**Kick-off: six-axis arc welding robot arm**

Several builders of welding cells for seat-frame, exhaust and metal-furniture makers want a common floor-mounted arm. Theirs lose production when torch lines snag on fixtures. They want it delivered with wire feeder and torch fitted. We plan 1,500 a year.

What it must do:
- Carry 3 kg at the tool flange and reach 1,434 mm from the first axis to the wrist point.
- Turn at least 300° about the first axis.
- Move at 180°/s or more on the three main axes, 360°/s on the next two and 500°/s on the last.
- Repeat within ±0.1 mm.
- Weld with 1.2 mm wire from the customers' sources: 350 A at 60% duty.
- Keep the torch lines clear of clamps and workpieces in all wrist positions.

What it must live with:
- Existing floor plates: four M16 anchors on a 260 mm square.
- A separate control cabinet supplying 200 V three-phase, 1.5 kW.
- No more than 160 kg with its welding equipment, for the customers' hoists.
- Spatter, grinding dust and dripping water, in two shifts.
- ISO 10218-1. Every axis must hold when power fails, and overtravel must be stopped mechanically.
- Weekends and maintenance without power: no axis may lose its position.

Works cost should stay under 9,000 dollars, feeder and torch included. Where accuracy doesn't need an expensive part, leave it out.

We have the usual resources of a machinery builder: sheet-metal and welding shops, presses, plastics moulding, turning and milling, gear cutting, grinding, heat treatment and coating. Outside we can call on forges, foundries, die casters, extruders and the normal suppliers of drives, bearings and cable.

## Design

## A reach that loads the shoulder

The wrist point has to lie 1,434 mm from J1. I put J2 150 mm out, make the lower arm 614 mm long, and set the forearm axis 200 mm above J3 with 640 mm to the wrist: 150 + 614 + √(200² + 640²) = 1,434.5 mm.

Stretched out level, the arm asks an estimated 519 N m of J2. An 850 W motor rated at 1,500 rpm gives 5.4 N m. With a ratio of 121 and 80% efficiency J2 would have 5.4 × 121 × 0.8 = 523 N m, and nothing to spare for the feeder's hood and further stops. I take 141: 5.4 × 141 × 0.8 = 609 N m, of which the reducer is rated to carry 600. Weight far out on the arm is dear all the same, and that governs much of what follows.

A general-purpose servo that ends at 3,000 rpm is cheaper. At the required 180°/s, however, this ratio already asks 30 × 141 = 4,230 rpm. A ratio of 100 would just suit the speed but leave only 5.4 × 100 × 0.8 = 432 N m. I take robot servos that reach 4,500 rpm.

## Where the motors sit

A parallel linkage would keep the J3 motor at the shoulder and relieve J2 of about 5.8 kg × 9.81 × 0.614 m = 35 N m. But a parallelogram locks in line, so it gives less than 180°. Mounted at the elbow, J3 turns 233° against the lower arm, which lets the torch work close to the base.

The two wrist motors stay back in the forearm and drive by belts. They stand 294 and 389 mm behind the wrist axis. At the wrist itself, 0.68 kg each would add 4.6 N m to J2, and their 100 mm length would widen the wrist among the clamps.

## Torch lines inside the arm

A torch cable outside the forearm is cheap, but it swings into clamps whenever the wrist turns. I run it along J4 instead: through a tube of 42 mm bore, down an open channel between two prongs, and out through a 50 mm bore in the flange. The feeder stands behind the elbow, so the torch cable is only 754 mm long.

J4 rolls 150° each way and J6 turns 200°. Together they would twist the cable by 350°, and I expect its hoses to bear about 250°. A bought swivel at the feeder, keyed to the J4 tube, takes out J4's share. It also passes gas, the collision signal and 350 A over 20 contact louvres, 17.5 A each.

The feeder frame is live. It stands on 2 mm of phenolic laminate, with insulating bushes round its screws. That protects the arm but not a hand, so the feeder also needs an insulating hood.

## Main joints

J1 to J3 use bought two-stage cycloidal reducers with their own main bearings, at ratios of 101, 141 and 81. One input gear of 16 teeth suits all three.

- **J1** has no weight to lift. At full reach and speed the arm holds an estimated 510 J, or about 69 kg m². The 690 N m peak brings that to 220°/s in about 0.4 s.
- **J2** passes torque into the lower arm by friction: 12 M10 screws × 25 kN × 0.15 × 50 mm = 2,250 N m, against a peak of 1,330.
- **J3** gets 2.86 × 81 × 0.8 = 185 N m from its motor, so the reducer's rating of 167 sets the limit.

## A hollow J4 without play

The motor and a 50:1 strain wave unit lie 120 mm from the J4 axis. A 60-tooth gear drives a hollow one of 100, giving 16 × 100/60 = 27 N m, or 26 rated after losses, and 56 peak. Weight and acceleration together ask an estimated 31 at a start, which is above the rating but within the peak.

Ordinary backlash here would show at the wire, and grinding the flanks costs money. I split the small gear instead and let six springs turn its halves apart: 6 × 146 N × 31 mm × 100/60 = 45 N m at the arm, above the 31 it needs. A preloaded crossed roller bearing, 110 × 145 × 15, carries the forearm.

## J5 precise, J6 affordable

With its centre of gravity 100 mm beyond the flange, the payload puts 3 × 9.81 × 0.3 = 8.8 N m on J5. A 1.5:1 belt and a second strain wave set give 17 N m, which leaves about 8 for the wrist's own weight.

J6 could have a hollow reducer too, but the cost target decides against it. With the payload 100 mm off the axis, the load is only 3 × 9.81 × 0.1 = 2.9 N m. A 3:1 belt, mitre gears and an 88-to-20 gear pair give 13.2:1 and 3.7 N m. The price is lost motion, about 0.2 mm at the wire tip when J6 reverses. Bending J5 also turns this train, so the controller has to compensate.

## Castings and smaller pieces

The moving links are A356 aluminium, sand-cast and treated to T6. In iron, the lower arm would grow from about 8 to 21 kg and add 13 × 9.81 × 0.28 = 36 N m to J2. That is nearly half of what J2 has to spare, and the robot would weigh 145 + 13 = 158 of its 160 kg. The base doesn't move, so it is grey iron, which is cheaper.

At 1,500 a year, sand cores suit the hollow links. They ask for draft, even walls and 2.5 mm of stock on machined faces. The two thin side covers are simple enough for permanent dies. Flat covers are laser-cut. The J4 housings and the pulleys are turned from 6061-T6; shafts, hubs and gears are steel. The J4 gears and J6 output gear are hobbed and induction-hardened, with their flanks left unground to save cost.

## Stops that give before the castings

Each main axis has padded steel pins beyond its working range: one at J1, two each at J2 and J3. The J1 pin folds at about 1,000 N m, and 30° of fold takes up 1,000 × 0.52 = 520 J, just above the arm's 510. The lug would slip over the pin only at about 60°, or 1,050 J. The J2 and J3 pins have waists so that they fold first; whether they take up all the energy of a hit has still to be calculated. A folded pin and its pad are replaced. Every axis motor has a spring-applied brake.

## Cables through six axes

The main harness rolls in a loop inside the base, passes through a hand hole in the turning head and climbs the lower arm under a guard. A separate wrist lead curls round the J4 tube, passes through a 12 mm hole in the large J4 gear and plugs into both wrist motors inside the forearm.

A battery keeps the encoders counting. Its board has two sockets, so the new pack goes in before the old one comes out.

## Building and servicing it

The J1 reducer goes into the head, and both onto the base. Then come the J2 drive, the lower arm and the preassembled elbow. The wrist is built into the forearm, where J5's strain wave set is meshed in view, and the forearm bolts to J4 with five M6 screws and a dowel. The wrist lead, feeder, main harness, remaining covers, swivel and torch follow.

Belts are tensioned by sliding the motor plates. Gauge pins and keys set each axis to zero.

## Check against the brief

- **Reach:** met, 1,434 mm.
- **Payload:** to be tested. J2 uses an estimated 519 of 600 N m, which leaves 81 for the feeder's hood and the stops asked for below. J3's load against its 167 N m, and the wrist's own weight against the 8 left at J5, are still to be worked out. I set J2's driver to hold the peak at 1,330.
- **First-axis travel:** met, 340°.
- **Speeds:** gearing and motor speed allow 220, 180, 220, 410, 410 and 610°/s. J4 comes closest to its motor's limit, at 5,690 of 6,000 rpm. J2 makes just the required 180°/s, at 4,230 of 4,500 rpm. Lifting the stretched arm that fast takes 519 × 3.14 / 0.8 = 2,040 W from an 850 W motor, so its short-time torque at that speed must be checked, and a larger motor fitted if it falls short.
- **Repeatability:** to be tested. J6's 0.2 mm uses the whole ±0.1 mm band if a seam is approached from both directions. I therefore have the controller bring J6 to each seam from one side.
- **Welding:** feeder and torch are fitted; wire size met, with rolls grooved for 1.2 mm; heating at 350 A and 60% to be tested.
- **Guarding of live parts:** missed. The feeder's hood has still to be worked out: it must clear the lower arm, which swings past the feeder, let four supply lines through and open for the rolls.
- **Torch lines:** they run inside the arm, but spare length bows out of the open channel. Clearance is to be tested. The cable still takes J6's 200° and is a wearing part.
- **Anchors:** met, 18 mm holes on a 260 mm square.
- **Supply:** 200 V met; 1.5 kW to be tested, since the motors' ratings add up to 2.15 kW and rely on not all working hard together. J2's 2,040 W alone exceeds the supply for a moment, so I have to ask the buyers what peak their cabinet can give.
- **Mass:** to be weighed, with hood and stops fitted. The specification is 145 kg, which is my estimate from the pieces without them, and 160 is allowed.
- **Spatter, dust, water and two-shift duty:** to be tested.
- **Holding and overtravel:** missed in part. All six axes have brakes, whose torque must yet be compared with the load (519 / 141 = 3.7 N m at J2's motor), but only J1 to J3 have mechanical stops; J4 to J6 rely on the controller's limits. They need hard stops too, and J6's must have a travelling piece, since it turns 400°. The energy of a hit has still to be worked out for each, and so has the room for a pad or pin that takes it up before J4's five M6 screws slip or a strain wave set is harmed. Assessment to ISO 10218-1 and stop tests remain.
- **Position without power:** met by the battery and its second socket. At up to 1 mA for each of the six encoders, its 4 Ah last at least 660 h without power; the pack must be renewed before they are used up.
- **Cost:** not costed; that needs quotes for the bought units and castings before release. J6 without a bought reducer, unground gear flanks, the iron base and flat covers serve it.

## Three axes without stops, and a bare live feeder

The model that follows has neither these stops nor the hood. Both hold up its release.

design.py (build123d, millimetres) builds the pieces and their assembly, and ends with product, the parts list, where each made piece names the folder of its shop programs. Its other words: bodies: what moves as one, the first standing still; joins: how the copies of a body hold; joints: a tree, each at 0 in the pose drawn; couples: gears, screws, belts and cables; order: each copy with the way it comes from, and how far; show: about six seconds of the product at work; stands: false if it is held, hung or bolted down; mounted: what a wall, door or bench holds; carries: the load of its use; yearly: how many are made in a year; spec: the ratings, loads, sizes and flows of such a product; drives: what moves each axis; tools: tool points with their payload; harnesses: wires and cables with their ends, holds and runs, cut to length. Part 1 of 5:

FILE: design.py
"""Six-axis arc welding robot, 3 kg, 1434 mm reach. It faces -x; its left side is -y."""

import math
from collections import namedtuple
from functools import cache

from build123d import *


# ---------------------------------------------------------------- axes and pose
SHOULDER_OUT, SHOULDER_UP = 150, 450
LOWER_LENGTH, ELBOW_RISE, UPPER_LENGTH = 614, 200, 640
FLANGE_OUT, FLANGE_ASIDE = 200, 30
LEAN, DIP, BEND = 50, 9, 143  # lower arm back from upright, upper arm below level, wrist up from hanging

# ---------------------------------------------------------------- shop sizes
STOCK, DRAFT, LEAD_IN, SHEET = 2.5, 1.5, 0.5, 2
PLAY, TIGHT = 0.04, 0.01  # off a spigot; onto a bearing's seat (k5, N7)
PITCH = {3: 0.5, 4: 0.7, 5: 0.8, 6: 1, 8: 1.25, 10: 1.5, 12: 1.75}
CORE = {3: 2.5, 4: 3.3, 5: 4.2, 6: 5, 8: 6.8, 10: 8.5, 12: 10.2}
CLEAR = {3: 3.4, 4: 4.5, 5: 5.5, 6: 6.6, 8: 9, 10: 11, 12: 13.5}
HEAD = {3: 5.5, 4: 7, 5: 8.5, 6: 10, 8: 13, 10: 16, 12: 18}
SINK = {3: 6, 4: 7.5, 5: 9.5, 6: 11, 8: 14, 10: 18, 12: 20}
KEY_FLATS = {3: 2.5, 4: 3, 5: 4, 6: 5, 8: 6, 10: 8, 12: 10}
BACKLASH = 0.06  # off each tooth of an ordinary gear
SEAL_LEAD = 25  # the cone ahead of a lip seal's track (DIN 3760); its upper edge is polished round
SHIM = 0.3  # the middle one of a set from 0.1 to 0.5, in steps of 0.02
DOWEL, SMALL_DOWEL, DOWEL_LENGTH = 4, 3, 10
SMALL_DOWEL_SEAT = SMALL_DOWEL - 2 * TIGHT  # reamed under size, so that no dowel can work out among the gears
DIAMOND_HEAD, DIAMOND_LAND, DIAMOND_FLANK = SMALL_DOWEL - PLAY, 0.8, 30  # a diamond pin: across its two lands, their width, and the slope of its four flats
CLOCKING_HEAD, CLOCKING_OUT = DOWEL - PLAY, DOWEL_LENGTH / 2  # the diamond pins of the J6 housing and the shock sensor: across the lands, and how far they stand out
DOWEL_SEAT = DOWEL - 2 * TIGHT  # reamed under size, so that no diamond pin can turn, nor the J6 housing's dowel work out
ZERO_PIN, ZERO_KEY = 6, 5  # an axis stands at its zero when a gauge pin (at J3 and J6 a key) enters both of its links
NIP = 0.3  # gap under a cap or flange, so that it clamps its bearing ring; liquid gasket fills it

# ---------------------------------------------------------------- J1 to J3 drives
Cycloid = namedtuple("Cycloid", "flange pcd count screw spigot carrier out_pcd out_screw teeth cranks motor_turn grease_pcd")
S_UNIT = Cycloid(170, 154, 12, 8, 138, 112, 76, 12, 40, 2, 10, 156)
L_UNIT = Cycloid(183, 168, 16, 8, 153, 135, 100, 10, 56, 3, 0, 156)
U_UNIT = Cycloid(145, 133, 12, 6, 122, 105, 68, 10, 32, 2, 90, 148)
RING_PINS, INPUT_TEETH = 40, 16  # module 1
CASE_SPIGOT, CASE_FLANGE, CASE_END, CARRIER_END = 16, 18, 31, 36  # from the housing's face
CARRIER_PILOT, BARREL = 3, 64  # BARREL: from the reducer's face to the motor's
MOTOR_SQUARE, MOTOR_FLANGE, MOTOR_PILOT, MOTOR_PCD = 130, 12, 110, 145
MOTOR_SHAFT, MOTOR_SHAFT_END, MOTOR_KEY = 19, 24, 6
INPUT_SLEEVE, INPUT_FACE = (8, 27), (38, 47)  # from the motor's face
SHORT_MOTOR, LONG_MOTOR, SOCKET_BOSSES = 150, 180, (25, 19)

# ---------------------------------------------------------------- base and head
FOOT, FOOT_THICK, ANCHOR_SQUARE, ANCHOR_HOLE, DATUM = 300, 20, 260, 18, 153
DRUM, DRUM_TOP, DRUM_WALL, FLOOR = 298, 174, 8, 10
BOX_END, BOX_HALF, BOX_TOP, DRUM_STEP = 250, 136, 138, 1.5
PEDESTAL_R, FLOOR_HUB, FLOOR_RIM = 68, 27, 15  # the drum's floor thickens as a cone toward the pedestal
LOOP_R, LOOP_FROM, LOOP_TO, LOOP_LOW, LOOP_HIGH = 116, -18, -33, 25, 157  # seats of the J1 cable loop's clamps on base and head
HAND_HOLE, LEDGE = 42, 10  # the hole in the table above both clamps, and the ledge that carries the upper one
COLLAR_TOP, COLLAR_WALL, NOTCH, GROMMET_LIP = 230, 10, 26, 2  # the covered collar round the hand hole, and its grommet
DRAIN, GREASE_WAY_R, GREASE_WAY_UP = 8, 45, 9  # drain holes; the J1 grease way runs in through the foot and up the pedestal
TABLE, TABLE_LOW, TABLE_TOP = 336, 176, 196
SKIRT_IN, SKIRT_OUT, SKIRT_LOW = 147, 152, 168  # the table's skirt hangs over the drum's rim
TUB_R, TUB_WALL, TROUGH_LOW, TROUGH_TOP, TROUGH_SIDE = 152, 12, 184, 284, 172
TUB_BACK, TUB_KNEE, TUB_LEAN = 7, 258, 0.53  # its centre lies behind J1, and leans forward above the knee
TUB_RIM = [268, 268, 268, 274, 298, 332, 348, 342, 334, 332, 332, 332, 332, 329, 310, 272]  # heights at even angles
TUB_FROM, TUB_TO = 108, 322
S_FACE, L_FACE, U_FACE = 146, 40, 70  # the reducers' seats: z at J1, y at J2 and J3
L_BARREL_R, U_BARREL_R = 98, 82
PAD_D, PAD_LENGTH, STOP_PIN_D, STOP_PIN_DEEP = 30, 28, 20, 28  # stop pads and their pins
STOP_BOSS_R, STOP_BOSS_DEEP = 20, 38
# The lugs of J2 and J3 strike their pins high up, so that a pin folds at its waist before a casting gives way
LUG_GAP, L_PIN_DEEP, L_BOSS_DEEP, L_WAIST, U_WAIST, WAIST_LENGTH, WAIST_R = 20, 50, 58, 18, 13, 13, 4
S_STOP_R, L_STOP_R, U_STOP_R, S_STOP_SEAT = 170, 112, 104, 140
# At full speed and reach J1 brings 510 J. Its pin is struck 26 above the seat, folds at 1000 N m (38 kN) and takes them up in 30 degrees,
# half of the fold at which the lug would pass over it. The lug then bears 120 MPa
S_PAD_LENGTH, S_PIN_DEEP, S_BOSS_R, LUG_WIDE, LUG_OUT, LUG_LOW = 32, 45, 28, 25, 178, 166
S_ZERO_R, L_ZERO_R, R_ZERO_R, B_ZERO_R = 193, 120, 78, 44  # radii of the gauge pins' holes

# ---------------------------------------------------------------- lower arm
L_HUB_R, U_HUB_R, BEAM_HALF = 88, 72, 50
L_HUB_IN, U_HUB_IN = (face + CARRIER_END - CARRIER_PILOT for face in (L_FACE, U_FACE))
HUB_THICK, BEAM_BACK, BEAM_WEB = 25, 146, 14

# ---------------------------------------------------------------- elbow casing and J4, forward from J3
RING_R, RING_BACK, RING_WALL, DRUM_R, CASING_FRONT = 110, 73, 104, 97, 152
DRIVE_LEFT, DRIVE_DOWN, DRIVE_R, R_MOTOR_FACE = 96, 72, 60, 54
CABLE_BOX_SIDE, EAR_FACE, SHELF_TOP, DRUM_PAD_TOP = 196, 22, 126, 304
R_MODULE, R_PINION, R_WHEEL, R_TEETH_AT = 1.5, 60, 100, (115, 133)
R_SPLIT, R_HUB, R_HUB_END, SETTING_R = 125, 45, 138, 35  # the pinion's two halves meet at R_SPLIT
SPRING_COUNT, SPRING_WIRE, SPRING_D, SPRING_COILS, SPRING_FREE, SPRING_FITTED, SPRING_R = 6, 1.6, 8, 7, 22, 18, 31  # 146 N each
R_GEAR_BACK, R_SEAL_AT, ROOT_HEADS, R_TUBE_SEAT, R_PINION_PILOT = 103.5, (107, 113), 137.5, 54, 38
CIRCLIP_THICK, CIRCLIP_GROOVE, CIRCLIP_SLOT = 1.75, 42.5, 1.85  # DIN 471 45
R_BEARING, R_BEARING_AT = (110, 145, 15), 147
R_HOUSING_END, R_CAP_END, ARM_ROOT, ROOT_PCD, LEAD_R = 165, 177, 180, 90, 38
WAVE_RATIO = 50

# ---------------------------------------------------------------- upper arm
LEFT_FACE, RIGHT_FACE, LEFT_OUT, RIGHT_OUT = -79, 58, -98, 88
LEFT_NOSE, RIGHT_NOSE, TAIL_R, TAIL_AT, KINK = 56, 52, 50, (-240, -48), -345
FORK_LEFT, FORK_RIGHT, CHANNEL_LEFT, CHANNEL_FLOOR, MOTOR_BOX_END = -67.5, 30, -28, -25, -382
COVER_WALL, COVER_SEAT = 4, 5
ROOT_PAD_TOP, FORK_PAD_AT, FORK_PAD_TOP = 66, -560, 42  # tapped pads for the user's fittings
BELT_PITCH, BELT_WIDTH, BELT_OUT, MOTOR_DOWN = 4.5, 6, 18, 56  # BELT_OUT: its middle from the motor's face
Belt = namedtuple("Belt", "teeth small large way seat")
B_BELT, T_BELT = Belt(158, 20, 30, "+y", RIGHT_FACE), Belt(207, 16, 48, "-y", -68)  # pulleys
# Belts and pulleys have the S4.5M form: each flank is an arc about a point of the pitch line, half a tooth beyond the tooth's middle
TOOTH_WIDE, TOOTH_HIGH, CORD, BELT_BACK = 2.93, 1.71, 0.38, 0.7  # CORD, BELT_BACK: from the pitch line to a pulley's rim, and to the belt's back
GROOVE_FLANK, GROOVE_ROOT, GROOVE_LIP = 2.95, 0.8, 0.5  # radii
PLATE_THICK, PLATE_SCREWS = 4, [(x, z) for x in (-31, 31) for z in (-15, 15)]

# ---------------------------------------------------------------- wrist, down from J5
WRIST_LEFT, WRIST_RIGHT, CHEEK, WRIST_TOP, GEAR_COVER_THICK = -66, 28, 10, 48, 4
HEAD_TOP, HEAD_JOINT, HOUSING_END, RETAINER_END = 124, 153, 180, 191
T_PINION, T_WHEEL, T_TEETH_AT = 20, 88, (139, 149)  # module 1
T_PINION_THIN, T_WHEEL_THIN = 0.05, 0.02  # 0.07 of backlash: the mesh runs free with up to 0.096 of centre error and run-out
SIDE_SHAFT = -round(math.sqrt(((T_PINION + T_WHEEL) / 2) ** 2 - FLANGE_ASIDE**2), 2)  # at the gears' centre distance from J6
MITRE_MODULE, MITRE_TEETH, MITRE_RIM, MITRE_HUB, MITRE_BORE = 1.5, 18, 29, 23, 10
MITRE_TOE, MITRE_SHOULDER, MITRE_BACK = 9.5, 16.5, 18  # from the cones' apex; the last is the mounting distance, shim included
MITRE_THIN = 0.04  # off each tooth
MITRE_SEAT = MITRE_BACK - SIDE_SHAFT
PIVOT_BEARING, LEFT_BEARING, T_BEARING_AT = (60, 78, 10), (55, 72, 9), 157
MITRE_BEARING, GEAR_SHIM, BEARING_SHIM = (20, 32, 7), (10.1, 22), (27, 31.8)
CABLE_BORE, TOOL_RECESS, TOOL_PCD = 50, 62, 78
MOUNT_END, TORCH_BEND = 216, 31


# ---------------------------------------------------------------- frames
def facing(way, x=0, y=0, z=0):
    """A place whose z points along way ("+x" ... "-z")."""
    out = [float(way[0] + "1") * (axis == way[1]) for axis in "xyz"]
    return Location(Plane((x, y, z), (0, 1, 0) if way[1] == "x" else (1, 0, 0), out))


def spots(way, level, points):
    """Places on a face at that level; points are the two other coordinates."""
    k = "xyz".index(way[1])
    return [facing(way, *p[:k], level, *p[k:]) for p in points]


def polar(r, angle):
    return r * math.cos(math.radians(angle)), r * math.sin(math.radians(angle))


def up(z):
    return Pos(0, 0, z)


def spin(angle):
    return Rot(0, 0, angle)


def ring(frame, pcd, count, start=0):
    return [frame * Pos(*polar(pcd / 2, start + k * 360 / count)) for k in range(count)]


def lifted(places, z):
    return [p * up(z) for p in places]


def flipped(places):
    return [p * FLIP for p in places]


def within(frame, places):
    return [frame * p for p in places]


def mesh(teeth, gap_at, other, toward):
    """The angle of a tooth gap on a gear of `other` teeth that lies in the direction `toward`."""
    return toward + 180 + 180 / other + (toward - gap_at) * teeth / other


def pitch_radius(teeth):
    return teeth * BELT_PITCH / (2 * math.pi)


def belt_span(belt):
    """Centre distance at which the belt is taut."""
    small, large = pitch_radius(belt.small), pitch_radius(belt.large)
    free = belt.teeth * BELT_PITCH - math.pi * (small + large)
    return (free + math.sqrt(free**2 - 8 * (large - small) ** 2)) / 4


def belt_motor(belt):
    """The motor's face, in the upper arm."""
    return facing(belt.way, math.sqrt(belt_span(belt) ** 2 - MOTOR_DOWN**2) - UPPER_LENGTH, belt.seat, -MOTOR_DOWN)


FLIP = Rot(180, 0, 0)
SHOULDER = Pos(-SHOULDER_OUT, 0, SHOULDER_UP)
LOWER = SHOULDER * Rot(0, LEAN, 0)
ELBOW = LOWER * up(LOWER_LENGTH) * Rot(0, -LEAN - DIP, 0)
UPPER = ELBOW * up(ELBOW_RISE)
FORK = Pos(-UPPER_LENGTH, 0, 0)
WRIST = UPPER * FORK * Rot(0, BEND, 0)
S_SEAT, L_SEAT, U_SEAT = facing("-z", z=S_FACE), SHOULDER * facing("+y", y=L_FACE), facing("+y", y=U_FACE)
R_AXIS, R_DRIVE = facing("-x", z=ELBOW_RISE), facing("-x", y=-DRIVE_LEFT, z=ELBOW_RISE - DRIVE_DOWN)
R_TOWARD = math.degrees(math.atan2(DRIVE_DOWN, -DRIVE_LEFT))
RIGHT, LEFT = facing("+y"), facing("-y")
T_AXIS, T_SIDE = facing("-z", x=-FLANGE_ASIDE), facing("-z", y=SIDE_SHAFT)


# ---------------------------------------------------------------- outlines and bodies
def wrapped(circles, inset=0):
    """The face whose edge runs anticlockwise round circles (u, v, r); a negative r is a hollow."""
    circles = [(Vector(u, v), r - inset) for u, v, r in circles]
    lines = []
    for (a, ra), (b, rb) in zip(circles, circles[1:] + circles[:1]):
        angle = math.atan2((b - a).Y, (b - a).X) - math.acos((ra - rb) / (b - a).length)
        out = Vector(math.cos(angle), math.sin(angle))
        lines.append((a + out * ra, b + out * rb))
    edges = []
    for (p, q), (s, _) in zip(lines, lines[1:] + lines[:1]):
        edges += [Edge.make_line(p, q), Edge.make_tangent_arc(q, q - p, s)]
    return Face(Wire(edges))


def rounded(corners, radius=0):
    """The circles of an anticlockwise polygon with round corners (u, v) or (u, v, r)."""
    circles = []
    for a, b, c in zip(corners[-1:] + corners, corners, corners[1:] + corners[:1]):
        here, r = Vector(b[:2]), b[2] if len(b) > 2 else radius
        back, on = (Vector(a[:2]) - here).normalized(), (Vector(c[:2]) - here).normalized()
        centre = here + (back + on) * (r / abs(back.cross(on).Z))
        circles.append((centre.X, centre.Y, math.copysign(r, on.cross(back).Z)))
    return circles


def oblong(u0, u1, v0, v1, radius):
    return rounded([(u0, v0), (u1, v0), (u1, v1), (u0, v1)], radius)


def across(axis, level):
    return {"x": Plane.YZ.offset(level), "y": Plane.XZ.offset(-level), "z": Plane.XY.offset(level)}[axis]


def sketch(circles, inset=0):
    if len(circles) > 1:
        return wrapped(circles, inset)
    u, v, r = circles[0]
    return Pos(u, v) * Face(Wire.make_circle(r - inset))


def slab(circles, axis, start, end, draft=0, edge=0, inset=0):
    """An outline extruded along an axis; it narrows by draft toward its end, whose edge is rounded."""
    plane, length = across(axis, start), (start - end) if axis == "y" else (end - start)
    if length < 0:
        plane, circles = -plane, [(u, -v, r) for u, v, r in circles[::-1]]
    face, length = sketch(circles, inset), abs(length)
    if draft:
        top = up(length) * sketch(circles, inset + length * math.tan(math.radians(draft)))
        solid = Solid.make_loft([face.outer_wire(), top.outer_wire()], ruled=True)
    else:
        solid = Solid.extrude(face, (0, 0, length))
    if edge:
        solid = solid.fillet(edge, solid.faces().sort_by(Axis.Z)[-1].edges())
    return plane.location * solid


def blend(shape, radius, mode=Mode.ADD):
    """Joins a shape to the piece that is being built, or takes it out, and rounds the edges where they meet."""
    add(shape, mode=mode)
    fillet(edges(Select.NEW), radius)


def steps(start, *runs):
    """Corners (r, z) of stepped diameters: from z = start, each run is (diameter, z at its end)."""
    corners = []
    for d, end in runs:
        corners += [(d / 2, start), (d / 2, end)]
        start = end
    return corners


def seal_track(d, start, cone, end):
    """Corners of the track of a lip seal, with the cone that lifts the lip onto it."""
    return [(d / 2 - cone * math.tan(math.radians(SEAL_LEAD)), start), *steps(start + cone, (d, end))]


def section(outside, inside=None, lead=LEAD_IN):
    """Half section of a turned piece, with a lead-in on each outer corner."""
    corners = outside + (inside or [(0, outside[0][1]), (0, outside[-1][1])])[::-1]
    out = []
    for a, b, c in zip(corners[-1:] + corners, corners, corners[1:] + corners[:1]):
        back, on = Vector(a) - Vector(b), Vector(c) - Vector(b)
        if lead and b[0] and on.cross(back).Z > 0 and abs(on.dot(back)) < 1e-6 and min(back.length, on.length) > 2.3 * lead:
            out += [tuple(Vector(b) + way.normalized() * lead)[:2] for way in (back, on)]
        else:
            out.append(b)
    return out


def half(corners):
    return Face(Wire.make_polygon([(r, 0, z) for r, z in corners]))


def gear_outline(module, teeth, thin):
    """Involute spur teeth of 20 degrees, with a gap on +x."""
    pitch, angle = module * teeth / 2, math.radians(20)
    base, root, tip = pitch * math.cos(angle), pitch - 1.25 * module, pitch + module

    def flank(r, middle, side):
        roll = math.acos(min(base / r, 1))
        thick = (math.pi * module - 2 * thin) / (4 * pitch) + math.tan(angle) - angle - math.tan(roll) + roll
        return Vector(polar(r, middle + side * math.degrees(thick)))

    edges, low = [], max(base, root)
    for k in range(teeth):
        middle = (k + 0.5) * 360 / teeth
        for side in (-1, 1):
            edges.append(Edge.make_three_point_arc(*(flank(r, middle, side) for r in (low, (low + tip) / 2, tip))))
            if low > root:
                edges.append(Edge.make_line(flank(root, middle, side), flank(low, middle, side)))
        edges += [Edge.make_line(flank(tip, middle, -1), flank(tip, middle, 1)), Edge.make_line(flank(root, middle, 1), flank(root, middle + 360 / teeth, -1))]
    return Face(Wire(edges))


def folded(line, thick, axis, start, end):
    """Sheet bent along the middle line (u, v) with an inner radius of one thickness."""
    sides = []
    for side in (-thick / 2, thick / 2):
        corners = []
        for a, b, c in zip(line[:1] + line, line, line[1:] + line[-1:]):
            ways = [(Vector(q) - Vector(p)).normalized() for p, q in ((a, b), (b, c)) if p != q]
            mean = (ways[0] + ways[-1]) / (1 + ways[0].dot(ways[-1]))
            turn = ways[0].cross(ways[-1]).Z
            corners.append((Vector(b) + Vector(-mean.Y, mean.X) * side, ways, 1.5 * thick - math.copysign(1, turn) * side))
        edges, last = [], corners[0][0]
        for corner, (before, after), r in corners[1:-1]:
            back = r * math.tan(math.radians(before.get_angle(after)) / 2)
            edges += [Edge.make_line(last, corner - before * back), Edge.make_tangent_arc(corner - before * back, before, last := corner + after * back)]
        sides.append((edges + [Edge.make_line(last, corners[-1][0])], corners[0][0], corners[-1][0]))
    (one, a, b), (other, c, d) = sides
    face = across(axis, start) * Face(Wire([*one, *other, Edge.make_line(a, c), Edge.make_line(b, d)]))
    return Solid.extrude(face, Vector(*[(end - start) * (a == axis) for a in "xyz"]))


# ---------------------------------------------------------------- machined features
# Each lies at a place whose z points out of the metal. cored: the diameter that is open before it is cut.
Cut = namedtuple("Cut", "kind at d depth cored outline over", defaults=(0, None, 0))


def drilled(places, d, depth, over=0):
    return [Cut("drill", p, d, depth, over=over) for p in places]


def reamed(places, d, depth):
    return drilled(places, round(d - 0.2, 1), depth + 1) + [Cut("ream", p, d, depth) for p in places]


def tapped(places, m, depth, drill=None):
    return drilled(places, CORE[m], drill or depth + 3 * PITCH[m]) + [Cut("tap", p, m, depth) for p in places]


def spotted(places, d, depth=0, over=0):
    return [Cut("sink", p, d, depth, over=over) for p in places]


def counterbored(places, m, sunk, depth):
    return spotted(places, SINK[m], sunk) + drilled(places, CLEAR[m], depth)


def seat(at, d, depth, cored=0):
    """A bore that fits (H7), with its lead-in."""
    return [Cut("seat", at, d, depth, cored)]


def recess(at, d, depth=0, cored=0, over=2 * STOCK):
    return [Cut("recess", at, d, depth, cored, over=over)]


def pocket(at, outline, depth=0, over=2 * STOCK):
    return [Cut("pocket", at, 0, depth, 0, outline, over)]


def channel(at, start, end, width, depth):
    """A milled slot along x."""
    return [Cut("channel", at, width, depth, 0, [(start, 0, width / 2), (end, 0, width / 2)], 1)]


def skim(at):
    """The whole piece faced at this level."""
    return [Cut("skim", at, 1800, 0, over=4 * STOCK)]


def keyway(d, middle):
    """For a parallel key DIN 6885 A 3 x 3 x 6, on +x of a shaft."""
    return [Cut("keyway", facing("+x", d / 2, 0, middle), 3, 1.8, over=1)]


def zero_slot(at, r, depth):
    """For the gauge key: it runs outward from r on +x"""
    return [Cut("keyway", at * Pos(r + ZERO_KEY, 0) * spin(90), ZERO_KEY, depth, over=1)]


def cutter(cut):
    """The room that a feature leaves."""
    r, low, high = cut.d / 2, -cut.depth, cut.over
    if cut.kind in ("pocket", "channel"):
        return cut.at * slab(cut.outline, "z", low, high)
    if cut.kind == "groove":
        return cut.at * Solid.extrude(cut.outline, (0, 0, low))
    if cut.kind == "keyway":
        return cut.at * slab([(0, -r, r), (0, r, r)], "z", low, high)
    mouth = [(r, -LEAD_IN), (r + LEAD_IN, 0)] if cut.kind == "seat" else [(r, high)]
    point = r * math.tan(math.radians(20)) if cut.kind == "drill" else 0
    return cut.at * Solid.revolve(half([(0, low - point), (r, low), *mouth, (0, high)]), 360, Axis.Z)


def machined(cuts):
    """Takes the features out of the piece that is being built, one kind after the other."""
    for kind in dict.fromkeys(c.kind for c in cuts):
        add([cutter(c) for c in cuts if c.kind == kind], mode=Mode.SUBTRACT)


# ================================================================ seats of the main joints
def case_places(unit, frame):
    return ring(frame, unit.pcd, unit.count)


def motor_place(unit, frame):
    return frame * up(-BARREL) * spin(unit.motor_turn)


def motor_places(unit, frame):
    return ring(motor_place(unit, frame) * FLIP, MOTOR_PCD, 4, 45)


def grease_places(unit, frame):
    """The outlets, beside two flats of the motor. Grease goes in on the output side, and has to pass the whole reducer to reach them."""
    return flipped(ring(motor_place(unit, frame), unit.grease_pcd, 2, 90))


def carrier_places(unit, frame):
    """The screws stand in groups between the cranks."""
    group = (-36, 0, 36) if unit.cranks == 2 else (-36, -12, 12, 36)
    return [frame * Pos(*polar(unit.out_pcd / 2, (k + 0.5) * 360 / unit.cranks + a)) for k in range(unit.cranks) for a in group]


def gear_room(unit, frame, mouth=24):
    """The cored grease room between reducer and motor"""
    r = unit.spigot / 2 - STOCK
    with BuildPart() as room:
        revolve(half([(0, -BARREL - 4), (mouth, -BARREL - 4), (mouth, -46), (r - 16, -46), (r, -30), (r, 4), (0, 4)]), Axis.Z)
        with BuildSketch(Plane.XY.offset(-27)):
            SlotOverall(unit.grease_pcd + 4, 20, rotation=90 + unit.motor_turn)
        extrude(amount=-16)
    return frame * room.part


def barrel_cuts(unit, frame, face_d):
    back, cored = frame * up(-BARREL) * FLIP, unit.spigot - 2 * STOCK
    motor = recess(back, 178, cored=48) + seat(back, MOTOR_PILOT, 7, 48)
    if unit is S_UNIT:  # the shoulder overhangs this seat, so it is cut through the bore
        motor = seat(frame * up(-38), MOTOR_PILOT, 30, 100) + [Cut("backface", back, 178, 0, over=6)]
    return [*recess(frame, face_d, cored=cored), *seat(frame, unit.spigot, CASE_SPIGOT + 1, cored), *motor,
            *tapped(motor_places(unit, frame), 8, 16), *tapped(grease_places(unit, frame), 6, 9, 28)]


def stop_seats(places, deep=STOP_PIN_DEEP):
    return [cut for p in places for cut in recess(p, PAD_D + 4)] + reamed(places, STOP_PIN_D, deep + 1)


def stop_stock(places):
    return [p * slab([(0, 0, PAD_D / 2 + 1)], "z", -4, STOCK, draft=5) for p in places]


# Cable clamps: bore, screw, from the screw to the bundle's axis, width. A clamp's y lies along the bundle.
Clamp = namedtuple("Clamp", "bore screw reach width")
MAIN_CLAMP, ARM_CLAMP, BRANCH_CLAMP, LEAD_CLAMP = Clamp(16, 5, 15, 14), Clamp(13, 5, 13, 14), Clamp(11, 4, 11, 10), Clamp(7, 4, 10, 9)
CLAMP_BAND = 1.5


def clamp_screw(clamp, place):
    return place * Pos(clamp.reach, 0)


# ================================================================ base
PEDESTAL_TOP = S_FACE - CARRIER_END + CARRIER_PILOT
PEDESTAL_ROOF = PEDESTAL_TOP - 23
S_CARRIER_SCREWS = carrier_places(S_UNIT, facing("-z", z=PEDESTAL_ROOF))
PLATE_HOLES = [(y, z) for y in (-122, -40, 40, 122) for z in (12, 126)]
S_STOP = facing("+z", S_STOP_R, 0, S_STOP_SEAT)
BASE_CLAMP = spin(LOOP_FROM) * Pos(LOOP_R, 0, LOOP_LOW) * spin(180)
BASE_CLAMP_HOLE = [clamp_screw(MAIN_CLAMP, BASE_CLAMP) * up(-LOOP_LOW) * FLIP]
EARTH, EARTH_LUG = facing("+x", 168, -60, 96), 1  # a bare boss behind the connector plate
S_GREASE, DRAINS = facing("-x", 6 - FOOT / 2, 0, GREASE_WAY_UP), (129, 216)  # the drains lie in the drum's gutter and in the box, over a channel to the rear
ANCHORS = [(x * ANCHOR_SQUARE / 2, y * ANCHOR_SQUARE / 2) for x in (-1, 1) for y in (-1, 1)]
BASE_CUTS = [
    *skim(facing("-z")), *drilled(spots("-z", 0, ANCHORS), ANCHOR_HOLE, FOOT_THICK + 2),
    *reamed(spots("-z", 0, [(-132, -100), (-132, 100)]), 16, FOOT_THICK + 2), *reamed(spots("-z", 0, [(-100, 132)]), 12, FOOT_THICK + 2),  # locating holes H7
    *spotted(S_CARRIER_SCREWS, SINK[12], over=2 * STOCK), *drilled(S_CARRIER_SCREWS, CLEAR[12], 27),
    *channel(facing("-z"), DRAINS[0], BOX_END + 2, DRAIN + 4, 3), *drilled(spots("-z", 0, [(x, 0) for x in DRAINS]), DRAIN, FLOOR_RIM + 5),
    *drilled(BASE_CLAMP_HOLE, CLEAR[5], LOOP_LOW - 14), *tapped(BASE_CLAMP_HOLE, 5, LOOP_LOW + 2),
    *skim(up(DRUM_TOP)), *recess(up(PEDESTAL_TOP), 138, cored=40), *seat(up(PEDESTAL_TOP), S_UNIT.carrier, CARRIER_PILOT, 40),
    *channel(up(PEDESTAL_TOP - CARRIER_PILOT), -GREASE_WAY_R, -14, 11, 5), *drilled([Pos(-GREASE_WAY_R, 0, PEDESTAL_TOP - CARRIER_PILOT - 5)], CORE[10], 98),
    *spotted([S_GREASE], 12, over=7), *tapped([S_GREASE], 10, 12, 101),
    *stop_seats([S_STOP], S_PIN_DEEP), *reamed([Pos(S_ZERO_R, 0, BOX_TOP)], ZERO_PIN, 10),
    *tapped(spots("+x", BOX_END, PLATE_HOLES), 5, 12), *spotted([EARTH], 22, over=4), *tapped([EARTH], 5, 12)]


def base_rooms():
    """Cable room round the pedestal with the connector box and the grease well, and the pedestal's hollow with the grease way's rib"""
    r, top = DRUM / 2 - DRUM_WALL, DRUM_TOP + 30
    with BuildPart() as room:
        with BuildSketch(Plane.XZ) as moat:
            Polygon((PEDESTAL_R, FLOOR_HUB), (r, FLOOR_RIM), (r - top * math.tan(math.radians(1)), top), (0, top), (0, PEDESTAL_TOP + STOCK), (64, PEDESTAL_TOP + STOCK), align=None)
            fillet(moat.vertices().sort_by(Axis.Y)[:2], 12)
        revolve(axis=Axis.Z)
        add(slab(oblong(-90, 90, FLOOR_RIM + 3, 82, 10), "x", 104, 175))
        add(slab(oblong(-BOX_HALF + 11, BOX_HALF - 11, FLOOR, BOX_TOP - 8, 10), "x", BOX_END - 16, 164, edge=8))
        add(slab(oblong(-114, 114, 20, 118, 10), "x", BOX_END - 20, BOX_END))
        add(slab(oblong(-FOOT / 2, FOOT / 2, -10, BOX_TOP + 10, 2), "x", BOX_END, BOX_END + 40))
        add(slab([(0, 0, 20)], "z", PEDESTAL_TOP + 2 * STOCK, PEDESTAL_TOP - 9, draft=3, edge=2))
        add(slab([(S_STOP_R + 3, 0, S_BOSS_R)], "z", BOX_TOP, S_STOP_SEAT - S_PIN_DEEP - 13, edge=4), mode=Mode.SUBTRACT)
        add(EARTH * slab([(0, 0, 8)], "z", -6, STOCK, draft=5), mode=Mode.SUBTRACT)
        add(BASE_CLAMP * slab(oblong(-10, 23, -9, 9, 5), "z", -12, 0), mode=Mode.SUBTRACT)
    with BuildPart() as hollow:
        add(slab([(0, 0, 58)], "z", -25, PEDESTAL_ROOF - STOCK, draft=1, edge=4))
        add(slab([(-80, 0, 18), (-GREASE_WAY_R, 0, 10)], "z", -STOCK, PEDESTAL_ROOF), mode=Mode.SUBTRACT)
    return [room.part, hollow.part]


def base_skin():
    with BuildPart() as skin:
        add(slab([(0, 0, DRUM / 2)], "z", -STOCK, BOX_TOP + 8, draft=1, edge=1))
        box = rounded([(70, -106, 10), (152, -106, 6), (152, -BOX_HALF, 18), (BOX_END + 2 * STOCK, -BOX_HALF, 10),
                       (BOX_END + 2 * STOCK, BOX_HALF, 10), (152, BOX_HALF, 18), (152, 106, 6), (70, 106, 10)])
        blend(slab(box, "z", -STOCK, BOX_TOP, draft=1, edge=4), 4)
        add(slab(oblong(-FOOT / 2, FOOT / 2, -FOOT / 2, FOOT / 2, 12), "z", -STOCK, FOOT_THICK, draft=1))
        add(slab(oblong(-30, 30, -DATUM, DATUM, 2), "z", -STOCK, FOOT_THICK - 2, draft=1))
        add(slab(oblong(140, 180, -BOX_HALF + 2, BOX_HALF - 2, 4), "z", -STOCK, FOOT_THICK, draft=1))
        add(slab([(0, 0, DRUM / 2 - DRUM_STEP)], "z", 0, DRUM_TOP + STOCK, draft=1))
        add(stop_stock([S_STOP]))
    return skin.part


def base_casting():
    with BuildPart() as casting:
        add(base_skin())
        add(base_rooms(), mode=Mode.SUBTRACT)
    return casting.part


def make_base():
    with BuildPart() as base:
        add(base_casting())
        machined(BASE_CUTS)
    return base.part


# ================================================================ turning head
L_STOPS = [L_SEAT * Pos(*polar(L_STOP_R, a)) for a in (17.5, 97.5)]  # two degrees beyond each end of J2
TROUGH = rounded([(72, -100, 14), (192, -100, 22), (214, 0, 200), (192, 100, 30), (112, TROUGH_SIDE, 30), (-62, TROUGH_SIDE, 16), (-62, 76, 14), (72, 76, 10)])
LID_HOLES = [(140, -88), (184, -86), (182, 90), (104, 160), (30, 160)]
LID_SCREWS = spots("+z", TROUGH_TOP, LID_HOLES)
SIDE_PAD = -164
PAD_CORE, PAD_CORE_END = oblong(87, 117, 194, 218, 6), SIDE_PAD + 24  # the guard's pad is cored out from the hand hole
GUARD_SCREWS = spots("-y", SIDE_PAD, [(82, 210), (116, 210)])
HEAD_CLAMP = spin(LOOP_TO) * Pos(LOOP_R, 0, LOOP_HIGH) * spin(180)
ZERO_LUG = (L_FACE - 6, 16)
POST_CLAMP = facing("+y", -24, 142, 312) * spin(-36)
SHOULDER_CLAMP = Pos(20, -98, 276) * spin(-100)
GROMMET = Pos(124, 40, COLLAR_TOP - NOTCH / 2)
COLLAR_HOLES = [(146, 37), (102, 37), (68, -70), (135, -44)]
COLLAR_SCREWS = spots("+z", COLLAR_TOP, COLLAR_HOLES)
SIDE_COVER_HOLES = [(75, 250), (75, 204), (-29, 204), (-40, 268)]
SIDE_COVER_SCREWS = spots("+y", TROUGH_SIDE, SIDE_COVER_HOLES)
HEAD_CUTS = [
    *barrel_cuts(S_UNIT, S_SEAT, 182), *tapped(case_places(S_UNIT, S_SEAT), 8, 19),
    *barrel_cuts(L_UNIT, L_SEAT, 200), *tapped(case_places(L_UNIT, L_SEAT), 8, 19),
    *stop_seats(L_STOPS, L_PIN_DEEP), *tapped(LID_SCREWS, 5, 12),
    *reamed([facing("-z", S_ZERO_R, 0, TROUGH_LOW)], ZERO_PIN, 13), *reamed([facing("+y", -SHOULDER_OUT, ZERO_LUG[0], SHOULDER_UP + L_ZERO_R)], ZERO_PIN, 19),
    *tapped(spots("-y", SIDE_PAD, [(x, z) for x in (-55, 45) for z in (248, 298)]), 8, 14), *tapped(GUARD_SCREWS, 6, 12),
    *tapped([clamp_screw(MAIN_CLAMP, HEAD_CLAMP) * up(-LEDGE) * FLIP, clamp_screw(ARM_CLAMP, POST_CLAMP), *SIDE_COVER_SCREWS], 5, 12),
    *tapped([clamp_screw(BRANCH_CLAMP, SHOULDER_CLAMP), *COLLAR_SCREWS], 4, 10),
    *drilled([facing("+y", 9 - SHOULDER_OUT, ZERO_LUG[0], SHOULDER_UP + L_ZERO_R + 7)], CORE[5], 19), *drilled([facing("-z", 160, 90, TROUGH_LOW)], DRAIN, 13)]


def collar(left):
    """The outline round the hand hole, from the J1 boss out to the trough's left wall."""
    rear, front, corner, _ = COLLAR_HOLES
    return [(*rear, 8), (*front, 8), (0, 0, -87), (*corner, 7), (84, left + 6, 6), (120, left + 6, 6), (rear[0], -14, 8)]


def notch(start, end, grow=0):
    """The grommet's seat in the collar, open at the top."""
    with BuildPart() as seat_room:
        with BuildSketch(across("y", end)):
            Circle(NOTCH / 2 + grow)
            Rectangle(NOTCH + 2 * grow, NOTCH, align=(Align.CENTER, Align.MIN))
            with Locations((0, NOTCH / 2)):
                Rectangle(2 * NOTCH, NOTCH, align=(Align.CENTER, Align.MIN), mode=Mode.SUBTRACT)
        extrude(amount=end - start)
    return seat_room.part


def tub_centre(z):
    return TUB_BACK - TUB_LEAN * (math.hypot(z - TUB_KNEE, 24) + z - TUB_KNEE) / 2


def tub_wall():
    """The wall round the J1 motor: from the right, through the upright, and down the left side to the rear."""
    def section_at(angle, top):
        def point(z, inward):
            along, aside = polar(tub_centre(z), angle)
            return Vector(*polar(along + math.sqrt((TUB_R - inward) ** 2 - aside**2), angle), z)

        levels = [TABLE_LOW + 6 + (top - TUB_WALL / 2 - TABLE_LOW - 6) * k / 5 for k in range(6)]
        outer, inner = (Edge.make_spline([point(z, inward) for z in levels], parameters=list(range(6))) for inward in (0, TUB_WALL))
        rim = Edge.make_bezier(outer @ 1, outer @ 1 + (outer % 1) * 0.66 * TUB_WALL, inner @ 1 + (inner % 1) * 0.66 * TUB_WALL, inner @ 1)
        return Wire([outer, rim, inner, Edge.make_line(inner @ 0, outer @ 0)])

    return Solid.make_loft([section_at(TUB_FROM + (TUB_TO - TUB_FROM) * k / (len(TUB_RIM) - 1), top) for k, top in enumerate(TUB_RIM)])


def head_casting():
    back, barrel = L_FACE - BARREL, (-SHOULDER_OUT, SHOULDER_UP)
    outline = [(*barrel, L_BARREL_R), (-258, 228, -100), (-148, TABLE_LOW, 10), (-114, TABLE_LOW, 10), (98, 248, -200)]
    below = slab([(0, 0, TABLE)], "z", S_FACE, TABLE_LOW + 10)
    with BuildPart() as upright:
        add(slab(outline, "y", L_FACE - 2, back, edge=6))
        fillet(upright.faces().sort_by(Axis.Y)[-1].edges(), 2)
    well = Solid.make_loft([Wire.make_circle(TUB_R - TUB_WALL / 2, Plane((tub_centre(z), 0, z))) for z in (220, 255, 290, 325)])
    with BuildPart() as pad:  # for a spool holder
        add(slab(oblong(-68, 56, 235, 309, 12), "y", -90, SIDE_PAD, edge=3))
        add(well, mode=Mode.SUBTRACT)
    with BuildPart() as ribs:  # on both front corners of the wall
        for side in (-1, 1):
            add(slab(oblong(-106, -74, 224, 242, 5), "y", side * 70, side * 136, edge=3))
        add(well, mode=Mode.SUBTRACT)
    with BuildPart() as casting:
        # The wall, the upright that carries the shoulder, and the table.
        add(tub_wall() - below)
        blend(pad.part, 5)
        add(ribs.part)
        blend(upright.part - below, 4)
        blend(slab([(0, 0, TABLE / 2)], "z", TABLE_LOW, TABLE_TOP, edge=6), 3)
        # Seats of the J2 reducer and motor, the zero lug, the stops, and a pocket in the upright.
        add(slab([(*barrel, L_UNIT.flange / 2)], "y", 0, L_FACE + STOCK))
        add(slab([(*barrel, 87)], "y", 0, back - STOCK))
        add(slab(oblong(-170, -126, 530, 584, 8), "y", *ZERO_LUG, edge=3))
        x, _, z = L_STOPS[0].position
        add(slab([(x, z, STOP_BOSS_R), ((x - SHOULDER_OUT) / 2, (z + SHOULDER_UP) / 2, 44)], "y", L_FACE - 0.5, L_FACE - L_BOSS_DEEP, edge=4))
        add(stop_stock(L_STOPS))
        blend(slab([(-120, 272, 9), (-117, 320, 18)], "y", L_FACE, back + 14, draft=DRAFT, edge=5), 2.5, Mode.SUBTRACT)
        # Cable trough round the rear and right, the pad for the guard, and the clamps' seats.
        add(slab(TROUGH, "z", TROUGH_TOP, TROUGH_LOW, edge=4))
        add(slab(oblong(70, 128, 188, 226, 6), "y", -98, SIDE_PAD, edge=2))
        add(slab(TROUGH, "z", 300, TABLE_TOP, edge=4, inset=8), mode=Mode.SUBTRACT)
        add(slab(oblong(-40, 110, -91, 100, 10), "z", TABLE_TOP, 300), mode=Mode.SUBTRACT)
        blend(slab(oblong(8, 62, 208, 252, 8), "y", TROUGH_SIDE - 12, TROUGH_SIDE + 4), 2.5, Mode.SUBTRACT)  # behind the side cover
        for x, y in LID_HOLES:
            add(slab([(x, y, 8)], "z", TROUGH_TOP, TROUGH_TOP - 24, edge=4))
        add(slab(rounded([(-58, 252), (8, 252), (8, 332), (-34, 332)], 8), "y", 142, 128, edge=3))
        add(slab(oblong(-50, 0, 256, 280, 6), "y", 135, 168))
        add(SHOULDER_CLAMP * slab(oblong(-7, 47, -7, 7, 5), "z", -84, 0))
        # The J1 boss with the clamp's ledge, the stop lug under its nose, the skirt, and the drain window with its gutter.
        add(slab([(0, 0, 88)], "z", S_FACE - STOCK, S_FACE + BARREL + STOCK))
        blend(HEAD_CLAMP * slab(oblong(-10, 36, -9, 9, 5), "z", -LEDGE, 0), 2.5)
        nose = rounded([(-LUG_OUT - 4, -LUG_WIDE / 2 - 6), (-152, -52), (-152, 52), (-LUG_OUT - 4, LUG_WIDE / 2 + 6)], 3)
        add(slab(nose, "z", TABLE_LOW, TABLE_TOP - 7, edge=2))
        blend(slab(oblong(-LUG_OUT, -SKIRT_IN - 3, -LUG_WIDE / 2, LUG_WIDE / 2, 2), "z", TABLE_LOW + 4, LUG_LOW), 2.5)
        revolve(half(section(steps(SKIRT_LOW, (2 * SKIRT_OUT, TABLE_LOW + 4)), steps(SKIRT_LOW, (2 * SKIRT_IN, TABLE_LOW + 4)), 0)), Axis.Z)
        blend(slab(oblong(-92, -46, TABLE_TOP + 8, 248, 10), "x", -180, -90), 2.5, Mode.SUBTRACT)
        add(slab(oblong(-81, -57, TABLE_TOP - 2, 230, 5), "x", -180, -80), mode=Mode.SUBTRACT)
        # The hand hole in its collar, and the cable's way from it to the grommet.
        add(slab(collar(-94), "z", TABLE_TOP - 1, COLLAR_TOP))
        add(slab([(*COLLAR_HOLES[1], 5), (0, 0, 50), (*COLLAR_HOLES[2], 5)], "z", TABLE_TOP - 1, S_FACE + BARREL - 2, edge=2))
        add(GROMMET * slab(oblong(-18, 18, -50, -COLLAR_WALL / 2, 3), "z", NOTCH, TABLE_TOP + 1 - GROMMET.position.Z, edge=2), mode=Mode.SUBTRACT)
        add(GROMMET * notch(-COLLAR_WALL, COLLAR_WALL), mode=Mode.SUBTRACT)
        add(slab([(*polar(LOOP_R + 2, a), HAND_HOLE / 2) for a in (LOOP_TO, 2 * LOOP_FROM - LOOP_TO)], "z", TABLE_LOW - 1, COLLAR_TOP + 1), mode=Mode.SUBTRACT)
        fillet([e for e in edges(Select.NEW).filter_by(Plane.XY) if e.center().Z < TABLE_TOP + 2], 3)
        add(slab(PAD_CORE, "y", HEAD_CLAMP.position.Y, PAD_CORE_END, draft=DRAFT, edge=3), mode=Mode.SUBTRACT)
        add([gear_room(S_UNIT, S_SEAT, 50), gear_room(L_UNIT, L_SEAT)], mode=Mode.SUBTRACT)
    return casting.part


def make_head():
    with BuildPart() as head:
        add(head_casting())
        machined(HEAD_CUTS)
    return head.part


# ================================================================ lower arm
L_OUTPUT, U_OUTPUT = facing("+y", y=L_FACE) * spin(-90), facing("+y", 0, U_FACE, LOWER_LENGTH) * spin(-90)
HUB_SEAT = CARRIER_END - CARRIER_PILOT + HUB_THICK - 2

L_CARRIER_SCREWS, U_CARRIER_SCREWS = carrier_places(L_UNIT, L_OUTPUT * up(HUB_SEAT)), carrier_places(U_UNIT, U_OUTPUT * up(HUB_SEAT))
HUB_GREASE = [hub * up(HUB_SEAT + 2) for hub in (L_OUTPUT, U_OUTPUT)]  # the inlets of J2 and J3
ARM_CLAMPS = spots("+y", BEAM_BACK, [(-5, 236), (-5, 372)])
ARM_GUARD_HOLES = [(x, z) for x in (-35, 35) for z in (236, 372)]
LOWER_ARM_CUTS = [
    *recess(facing("-y", y=L_HUB_IN), 2 * L_HUB_R - 8, cored=L_UNIT.carrier - 76), *seat(facing("-y", y=L_HUB_IN), L_UNIT.carrier, CARRIER_PILOT, L_UNIT.carrier - 76),
    *recess(facing("-y", 0, U_HUB_IN, LOWER_LENGTH), 2 * U_HUB_R - 8, cored=40), *seat(facing("-y", 0, U_HUB_IN, LOWER_LENGTH), U_UNIT.carrier, CARRIER_PILOT, 40),
    *spotted(L_CARRIER_SCREWS, SINK[10], over=20), *drilled(L_CARRIER_SCREWS, CLEAR[10], 27),
    *spotted(U_CARRIER_SCREWS, SINK[10], over=20), *drilled(U_CARRIER_SCREWS, CLEAR[10], 27),
    *reamed([facing("-y", 0, L_FACE + LUG_GAP, L_ZERO_R)], ZERO_PIN, 10), *zero_slot(facing("-y", 0, U_FACE + LUG_GAP, LOWER_LENGTH) * spin(-90), U_STOP_R - 20, 9),
    *tapped(spots("+y", BEAM_BACK, ARM_GUARD_HOLES) + [clamp_screw(ARM_CLAMP, p) for p in ARM_CLAMPS], 5, 12), *tapped(HUB_GREASE, 6, 9, 19)]


def lower_arm_skin():
    waist = 240
    outline = [(0, 0, L_HUB_R), (BEAM_HALF + waist, 170, -waist), (BEAM_HALF + waist, 490, -waist),
               (0, LOWER_LENGTH, U_HUB_R), (-BEAM_HALF - waist, 490, -waist), (-BEAM_HALF - waist, 170, -waist)]
    low, high = L_HUB_IN + HUB_THICK, U_HUB_IN + HUB_THICK
    crank = rounded([(L_HUB_IN + 1, -100), (low, -100), (low, 62, 50), (BEAM_BACK, 165, 160), (BEAM_BACK, 515, 120), (high, 572, 50), (high, 700),
                     (U_HUB_IN + 1, 700), (U_HUB_IN + 1, 470, 300), (L_HUB_IN + 1, 230, 300)], 2)
    with BuildPart() as skin:
        add(slab(outline, "y", 60, 160))
        add(slab(crank, "x", -100, 100), mode=Mode.INTERSECT)
        fillet([e for e in skin.edges() if abs(e.tangent_at(0.5).Y) < 0.99], 6)
    return skin.part


def lower_arm_pockets():
    """The ribbed inner face."""
    slots = [oblong(x - 9, x + 9, a, b, 7) for x in (-31, 31) for a, b in ((178, 228), (280, 332), (424, 482))]
    bays = [rounded([(-40, a), (40, a), (40, b), (0, b - dip), (-40, b)], 6) for a, b, dip in ((244, 272, 8), (380, 416, 14))]
    bays += [rounded([(-40, 340), (0, 346), (40, 340), (40, 364), (-40, 364)], 6), oblong(-14, 14, 184, 228, 6), oblong(-14, 14, 456, 482, 6)]
    holes = [slab([(0, z, 15)], "y", 60, 160, draft=1) for z in (305, 430)]
    return [slab(o, "y", 64, BEAM_BACK - BEAM_WEB, draft=DRAFT, edge=3) for o in slots + bays] + holes


def lower_arm_casting():
    with BuildPart() as casting:
        add(lower_arm_skin())
        add(slab([(0, 0, L_HUB_R - 7)], "y", L_HUB_IN + 8, L_HUB_IN - STOCK, draft=3))
        add(slab([(0, LOWER_LENGTH, U_HUB_R - 7)], "y", U_HUB_IN + 8, U_HUB_IN - STOCK, draft=3))
        blend(slab(oblong(-15, 15, 100, 168, 8), "y", L_HUB_IN + 8, L_FACE + LUG_GAP, draft=1, edge=3), 4)  # stop lugs
        blend(slab([(0, LOWER_LENGTH - U_STOP_R, 16.5)], "y", U_HUB_IN + 8, U_FACE + LUG_GAP, draft=1, edge=3), 4)
        add(slab([(0, 0, 32)], "y", 60, L_HUB_IN + 8, draft=3, edge=2), mode=Mode.SUBTRACT)
        add(slab([(0, LOWER_LENGTH, 22)], "y", 90, U_HUB_IN + 8, draft=3, edge=2), mode=Mode.SUBTRACT)
        blend(lower_arm_pockets(), 2.5, Mode.SUBTRACT)
    return casting.part


def make_lower_arm():
    with BuildPart() as arm:
        add(lower_arm_casting())
        machined(LOWER_ARM_CUTS)
    return arm.part


# ================================================================ elbow casing
U_STOPS = [U_SEAT * Pos(*polar(U_STOP_R, a)) for a in (192.5, -79.5)]  # two degrees beyond each end of J3
R_HOUSING_SCREWS = ring(up(CASING_FRONT), 180, 8, R_TOWARD + 22.5)
R_ADAPTER_SCREWS = flipped([up(RING_WALL) * Pos(*polar(54, R_TOWARD + a)) for a in (45, 120, -45, -120)])
R_GREASE = ring(R_DRIVE * up(CASING_FRONT - 2), 2 * SETTING_R, 2, R_TOWARD + 90)
REAR_COVER_HOLES = [polar(104, a) for a in (-95, -35, 30, 95, 160)]
REAR_COVER_SCREWS = spots("+x", -RING_BACK, [(y, z + ELBOW_RISE) for y, z in REAR_COVER_HOLES])
CABLE_BOX = rounded([(-150, 92), (-118, 76), (-RING_BACK, 100), (-RING_BACK, 260), (-150, 260)], 14)
BOX_COVER_HOLES = [(-141, 250), (-82, 250), (-141, 100), (-82, 170)]
CASING_CLAMP = facing("+y", -112, 152, 122) * spin(150)
RING_CLAMP = R_AXIS * up(RING_WALL - 1) * spin(-55) * Pos(90, 0) * spin(180) * FLIP
COVER_CLAMP = REAR_COVER_SCREWS[0] * up(SHEET) * spin(-90) * Pos(-BRANCH_CLAMP.reach, 0)
BRACKET_HOLES = [(106, 100), (155, 100)]
LEAD_GUARD_SCREWS = spots("-y", -116, [(-138, 60), (-114, 60)])
CASING_CUTS = [
    *barrel_cuts(U_UNIT, U_SEAT, 166), *tapped(case_places(U_UNIT, U_SEAT), 6, 14, 16), *stop_seats(U_STOPS), *zero_slot(U_SEAT * spin(90), U_BARREL_R - 5, 9),
    *skim(facing("+y", y=CABLE_BOX_SIDE)), *tapped(spots("+y", CABLE_BOX_SIDE, BOX_COVER_HOLES), 4, 10), *tapped([clamp_screw(ARM_CLAMP, CASING_CLAMP)], 5, 12),
    *tapped(spots("-y", EAR_FACE, BRACKET_HOLES), 10, 20), *tapped(LEAD_GUARD_SCREWS, 4, 10), *tapped(spots("+z", DRUM_PAD_TOP, [(-135, y) for y in (-48, 48)]), 6, 12),
    *skim(R_AXIS * up(CASING_FRONT)), *seat(R_AXIS * up(CASING_FRONT), 162, 12, 157), *seat(R_AXIS * up(R_SEAL_AT[1]), 122, R_SEAL_AT[1] - R_SEAL_AT[0], 108), *recess(R_AXIS * up(R_SEAL_AT[0]), 114, 6, 108),
    *tapped(within(R_AXIS, R_HOUSING_SCREWS), 5, 11), *tapped(R_GREASE, 6, 11, 14),
    *recess(R_DRIVE * up(RING_WALL) * FLIP, 121.6, cored=90), *seat(R_DRIVE * up(RING_WALL) * FLIP, 96, 30, 90),
    *tapped(within(R_DRIVE, R_ADAPTER_SCREWS), 5, 12), *tapped(REAR_COVER_SCREWS, 4, 10), *tapped([clamp_screw(LEAD_CLAMP, RING_CLAMP)], 4, 8)]


def casing_casting():
    axis, drive, back = (0, ELBOW_RISE), (-DRIVE_LEFT, ELBOW_RISE - DRIVE_DOWN), U_FACE - BARREL
    with BuildPart() as cable_room:
        add(slab([(*axis, RING_R - 12)], "x", -60, 1 - RING_WALL, edge=3))
        add(slab([(*drive, DRIVE_R + 6)], "x", -50, -110), mode=Mode.SUBTRACT)
        add(slab(oblong(1 - RING_WALL, -RING_BACK - 7, 205, 250, 6), "y", 70, 125))
        add(slab(CABLE_BOX, "y", 210, 112, edge=4, inset=6))
        add(CASING_CLAMP * slab(oblong(-13, 13, -60, -12, 2), "z", -6, 60))
        blend(slab(oblong(124, 156, 169, 201, 12), "x", -90, -60), 2.5)
        add(CASING_CLAMP * slab(oblong(-8, 21, -8, 8, 5), "z", -44, 0), mode=Mode.SUBTRACT)
        for x, z in BOX_COVER_HOLES:
            blend(slab([(x, z, 7)], "y", 215, CABLE_BOX_SIDE - 18, edge=3), 2.5, Mode.SUBTRACT)
    with BuildPart() as casting:
        # J4 drum, the cable ring behind it, and two pads on top.
        add(slab([(*axis, RING_R)], "x", -RING_BACK, -RING_WALL - 6, edge=5))
        add(slab([(*drive, DRIVE_R + 1)], "x", -60, -RING_WALL + STOCK), mode=Mode.SUBTRACT)
        blend(slab([(*axis, DRUM_R + 1)], "x", -RING_WALL, -CASING_FRONT - STOCK, draft=1), 4)
        blend(slab(oblong(-146, -123, -56, 56, 5), "z", 270, DRUM_PAD_TOP, draft=DRAFT, edge=2), 4)
        blend(slab(oblong(-104, -78, -56, 56, 5), "z", 290, 311, draft=DRAFT, edge=2), 2.5)
        add(slab([(*drive, DRIVE_R + 0.5)], "x", -RING_WALL + STOCK, 2 - CASING_FRONT, draft=1, edge=14))
        add(slab(CABLE_BOX, "y", 50, CABLE_BOX_SIDE + STOCK))
        add(slab(oblong(-146, -106, 52, 84, 5), "y", -88, -116))
        # Neck down to the J3 barrel, with the feeder's ear and the stop's.
        neck = [(0, 0, U_BARREL_R), (-50, 98, -25), (-84, 126, 10), (-138, 126, 10), (-88, 46, 60)]
        add(slab(neck, "y", U_FACE - 1, back + 1, edge=5))
        add(slab([(0, 0, U_BARREL_R - 1)], "y", back - STOCK, U_FACE + STOCK))
        blend(slab(rounded([(50, -20), (104, 14, 20), (172, 84, 14), (172, 116), (84, 116), (40, 50)], 8), "y", EAR_FACE, EAR_FACE + 30, draft=DRAFT, edge=4), 2.5)
        x, _, z = U_STOPS[1].position
        add(slab([(x, z, STOP_BOSS_R), (x / 2, z / 2, 34)], "y", U_FACE - 0.5, U_FACE - STOP_BOSS_DEEP, edge=4))
        add(stop_stock(U_STOPS))
        blend(slab(rounded([(-136, 40), (-112, 8), (-94, 8), (-78, 62), (-84, 84), (-136, 84)], 8), "y", 0, U_FACE - STOP_BOSS_DEEP, draft=DRAFT, edge=4), 2.5, Mode.SUBTRACT)
        add(slab([(*axis, 78.5)], "x", -170, -R_SEAL_AT[1]), mode=Mode.SUBTRACT)
        add(slab([(*axis, 54)], "x", -120, -101), mode=Mode.SUBTRACT)
        add(slab([(*drive, 45)], "x", -90, -R_HUB_END - 3), mode=Mode.SUBTRACT)
        add([cable_room.part, gear_room(U_UNIT, U_SEAT)], mode=Mode.SUBTRACT)
    return casting.part


def make_elbow_casing():
    with BuildPart() as casing:
        add(casing_casting())
        machined(CASING_CUTS)
    return casing.part
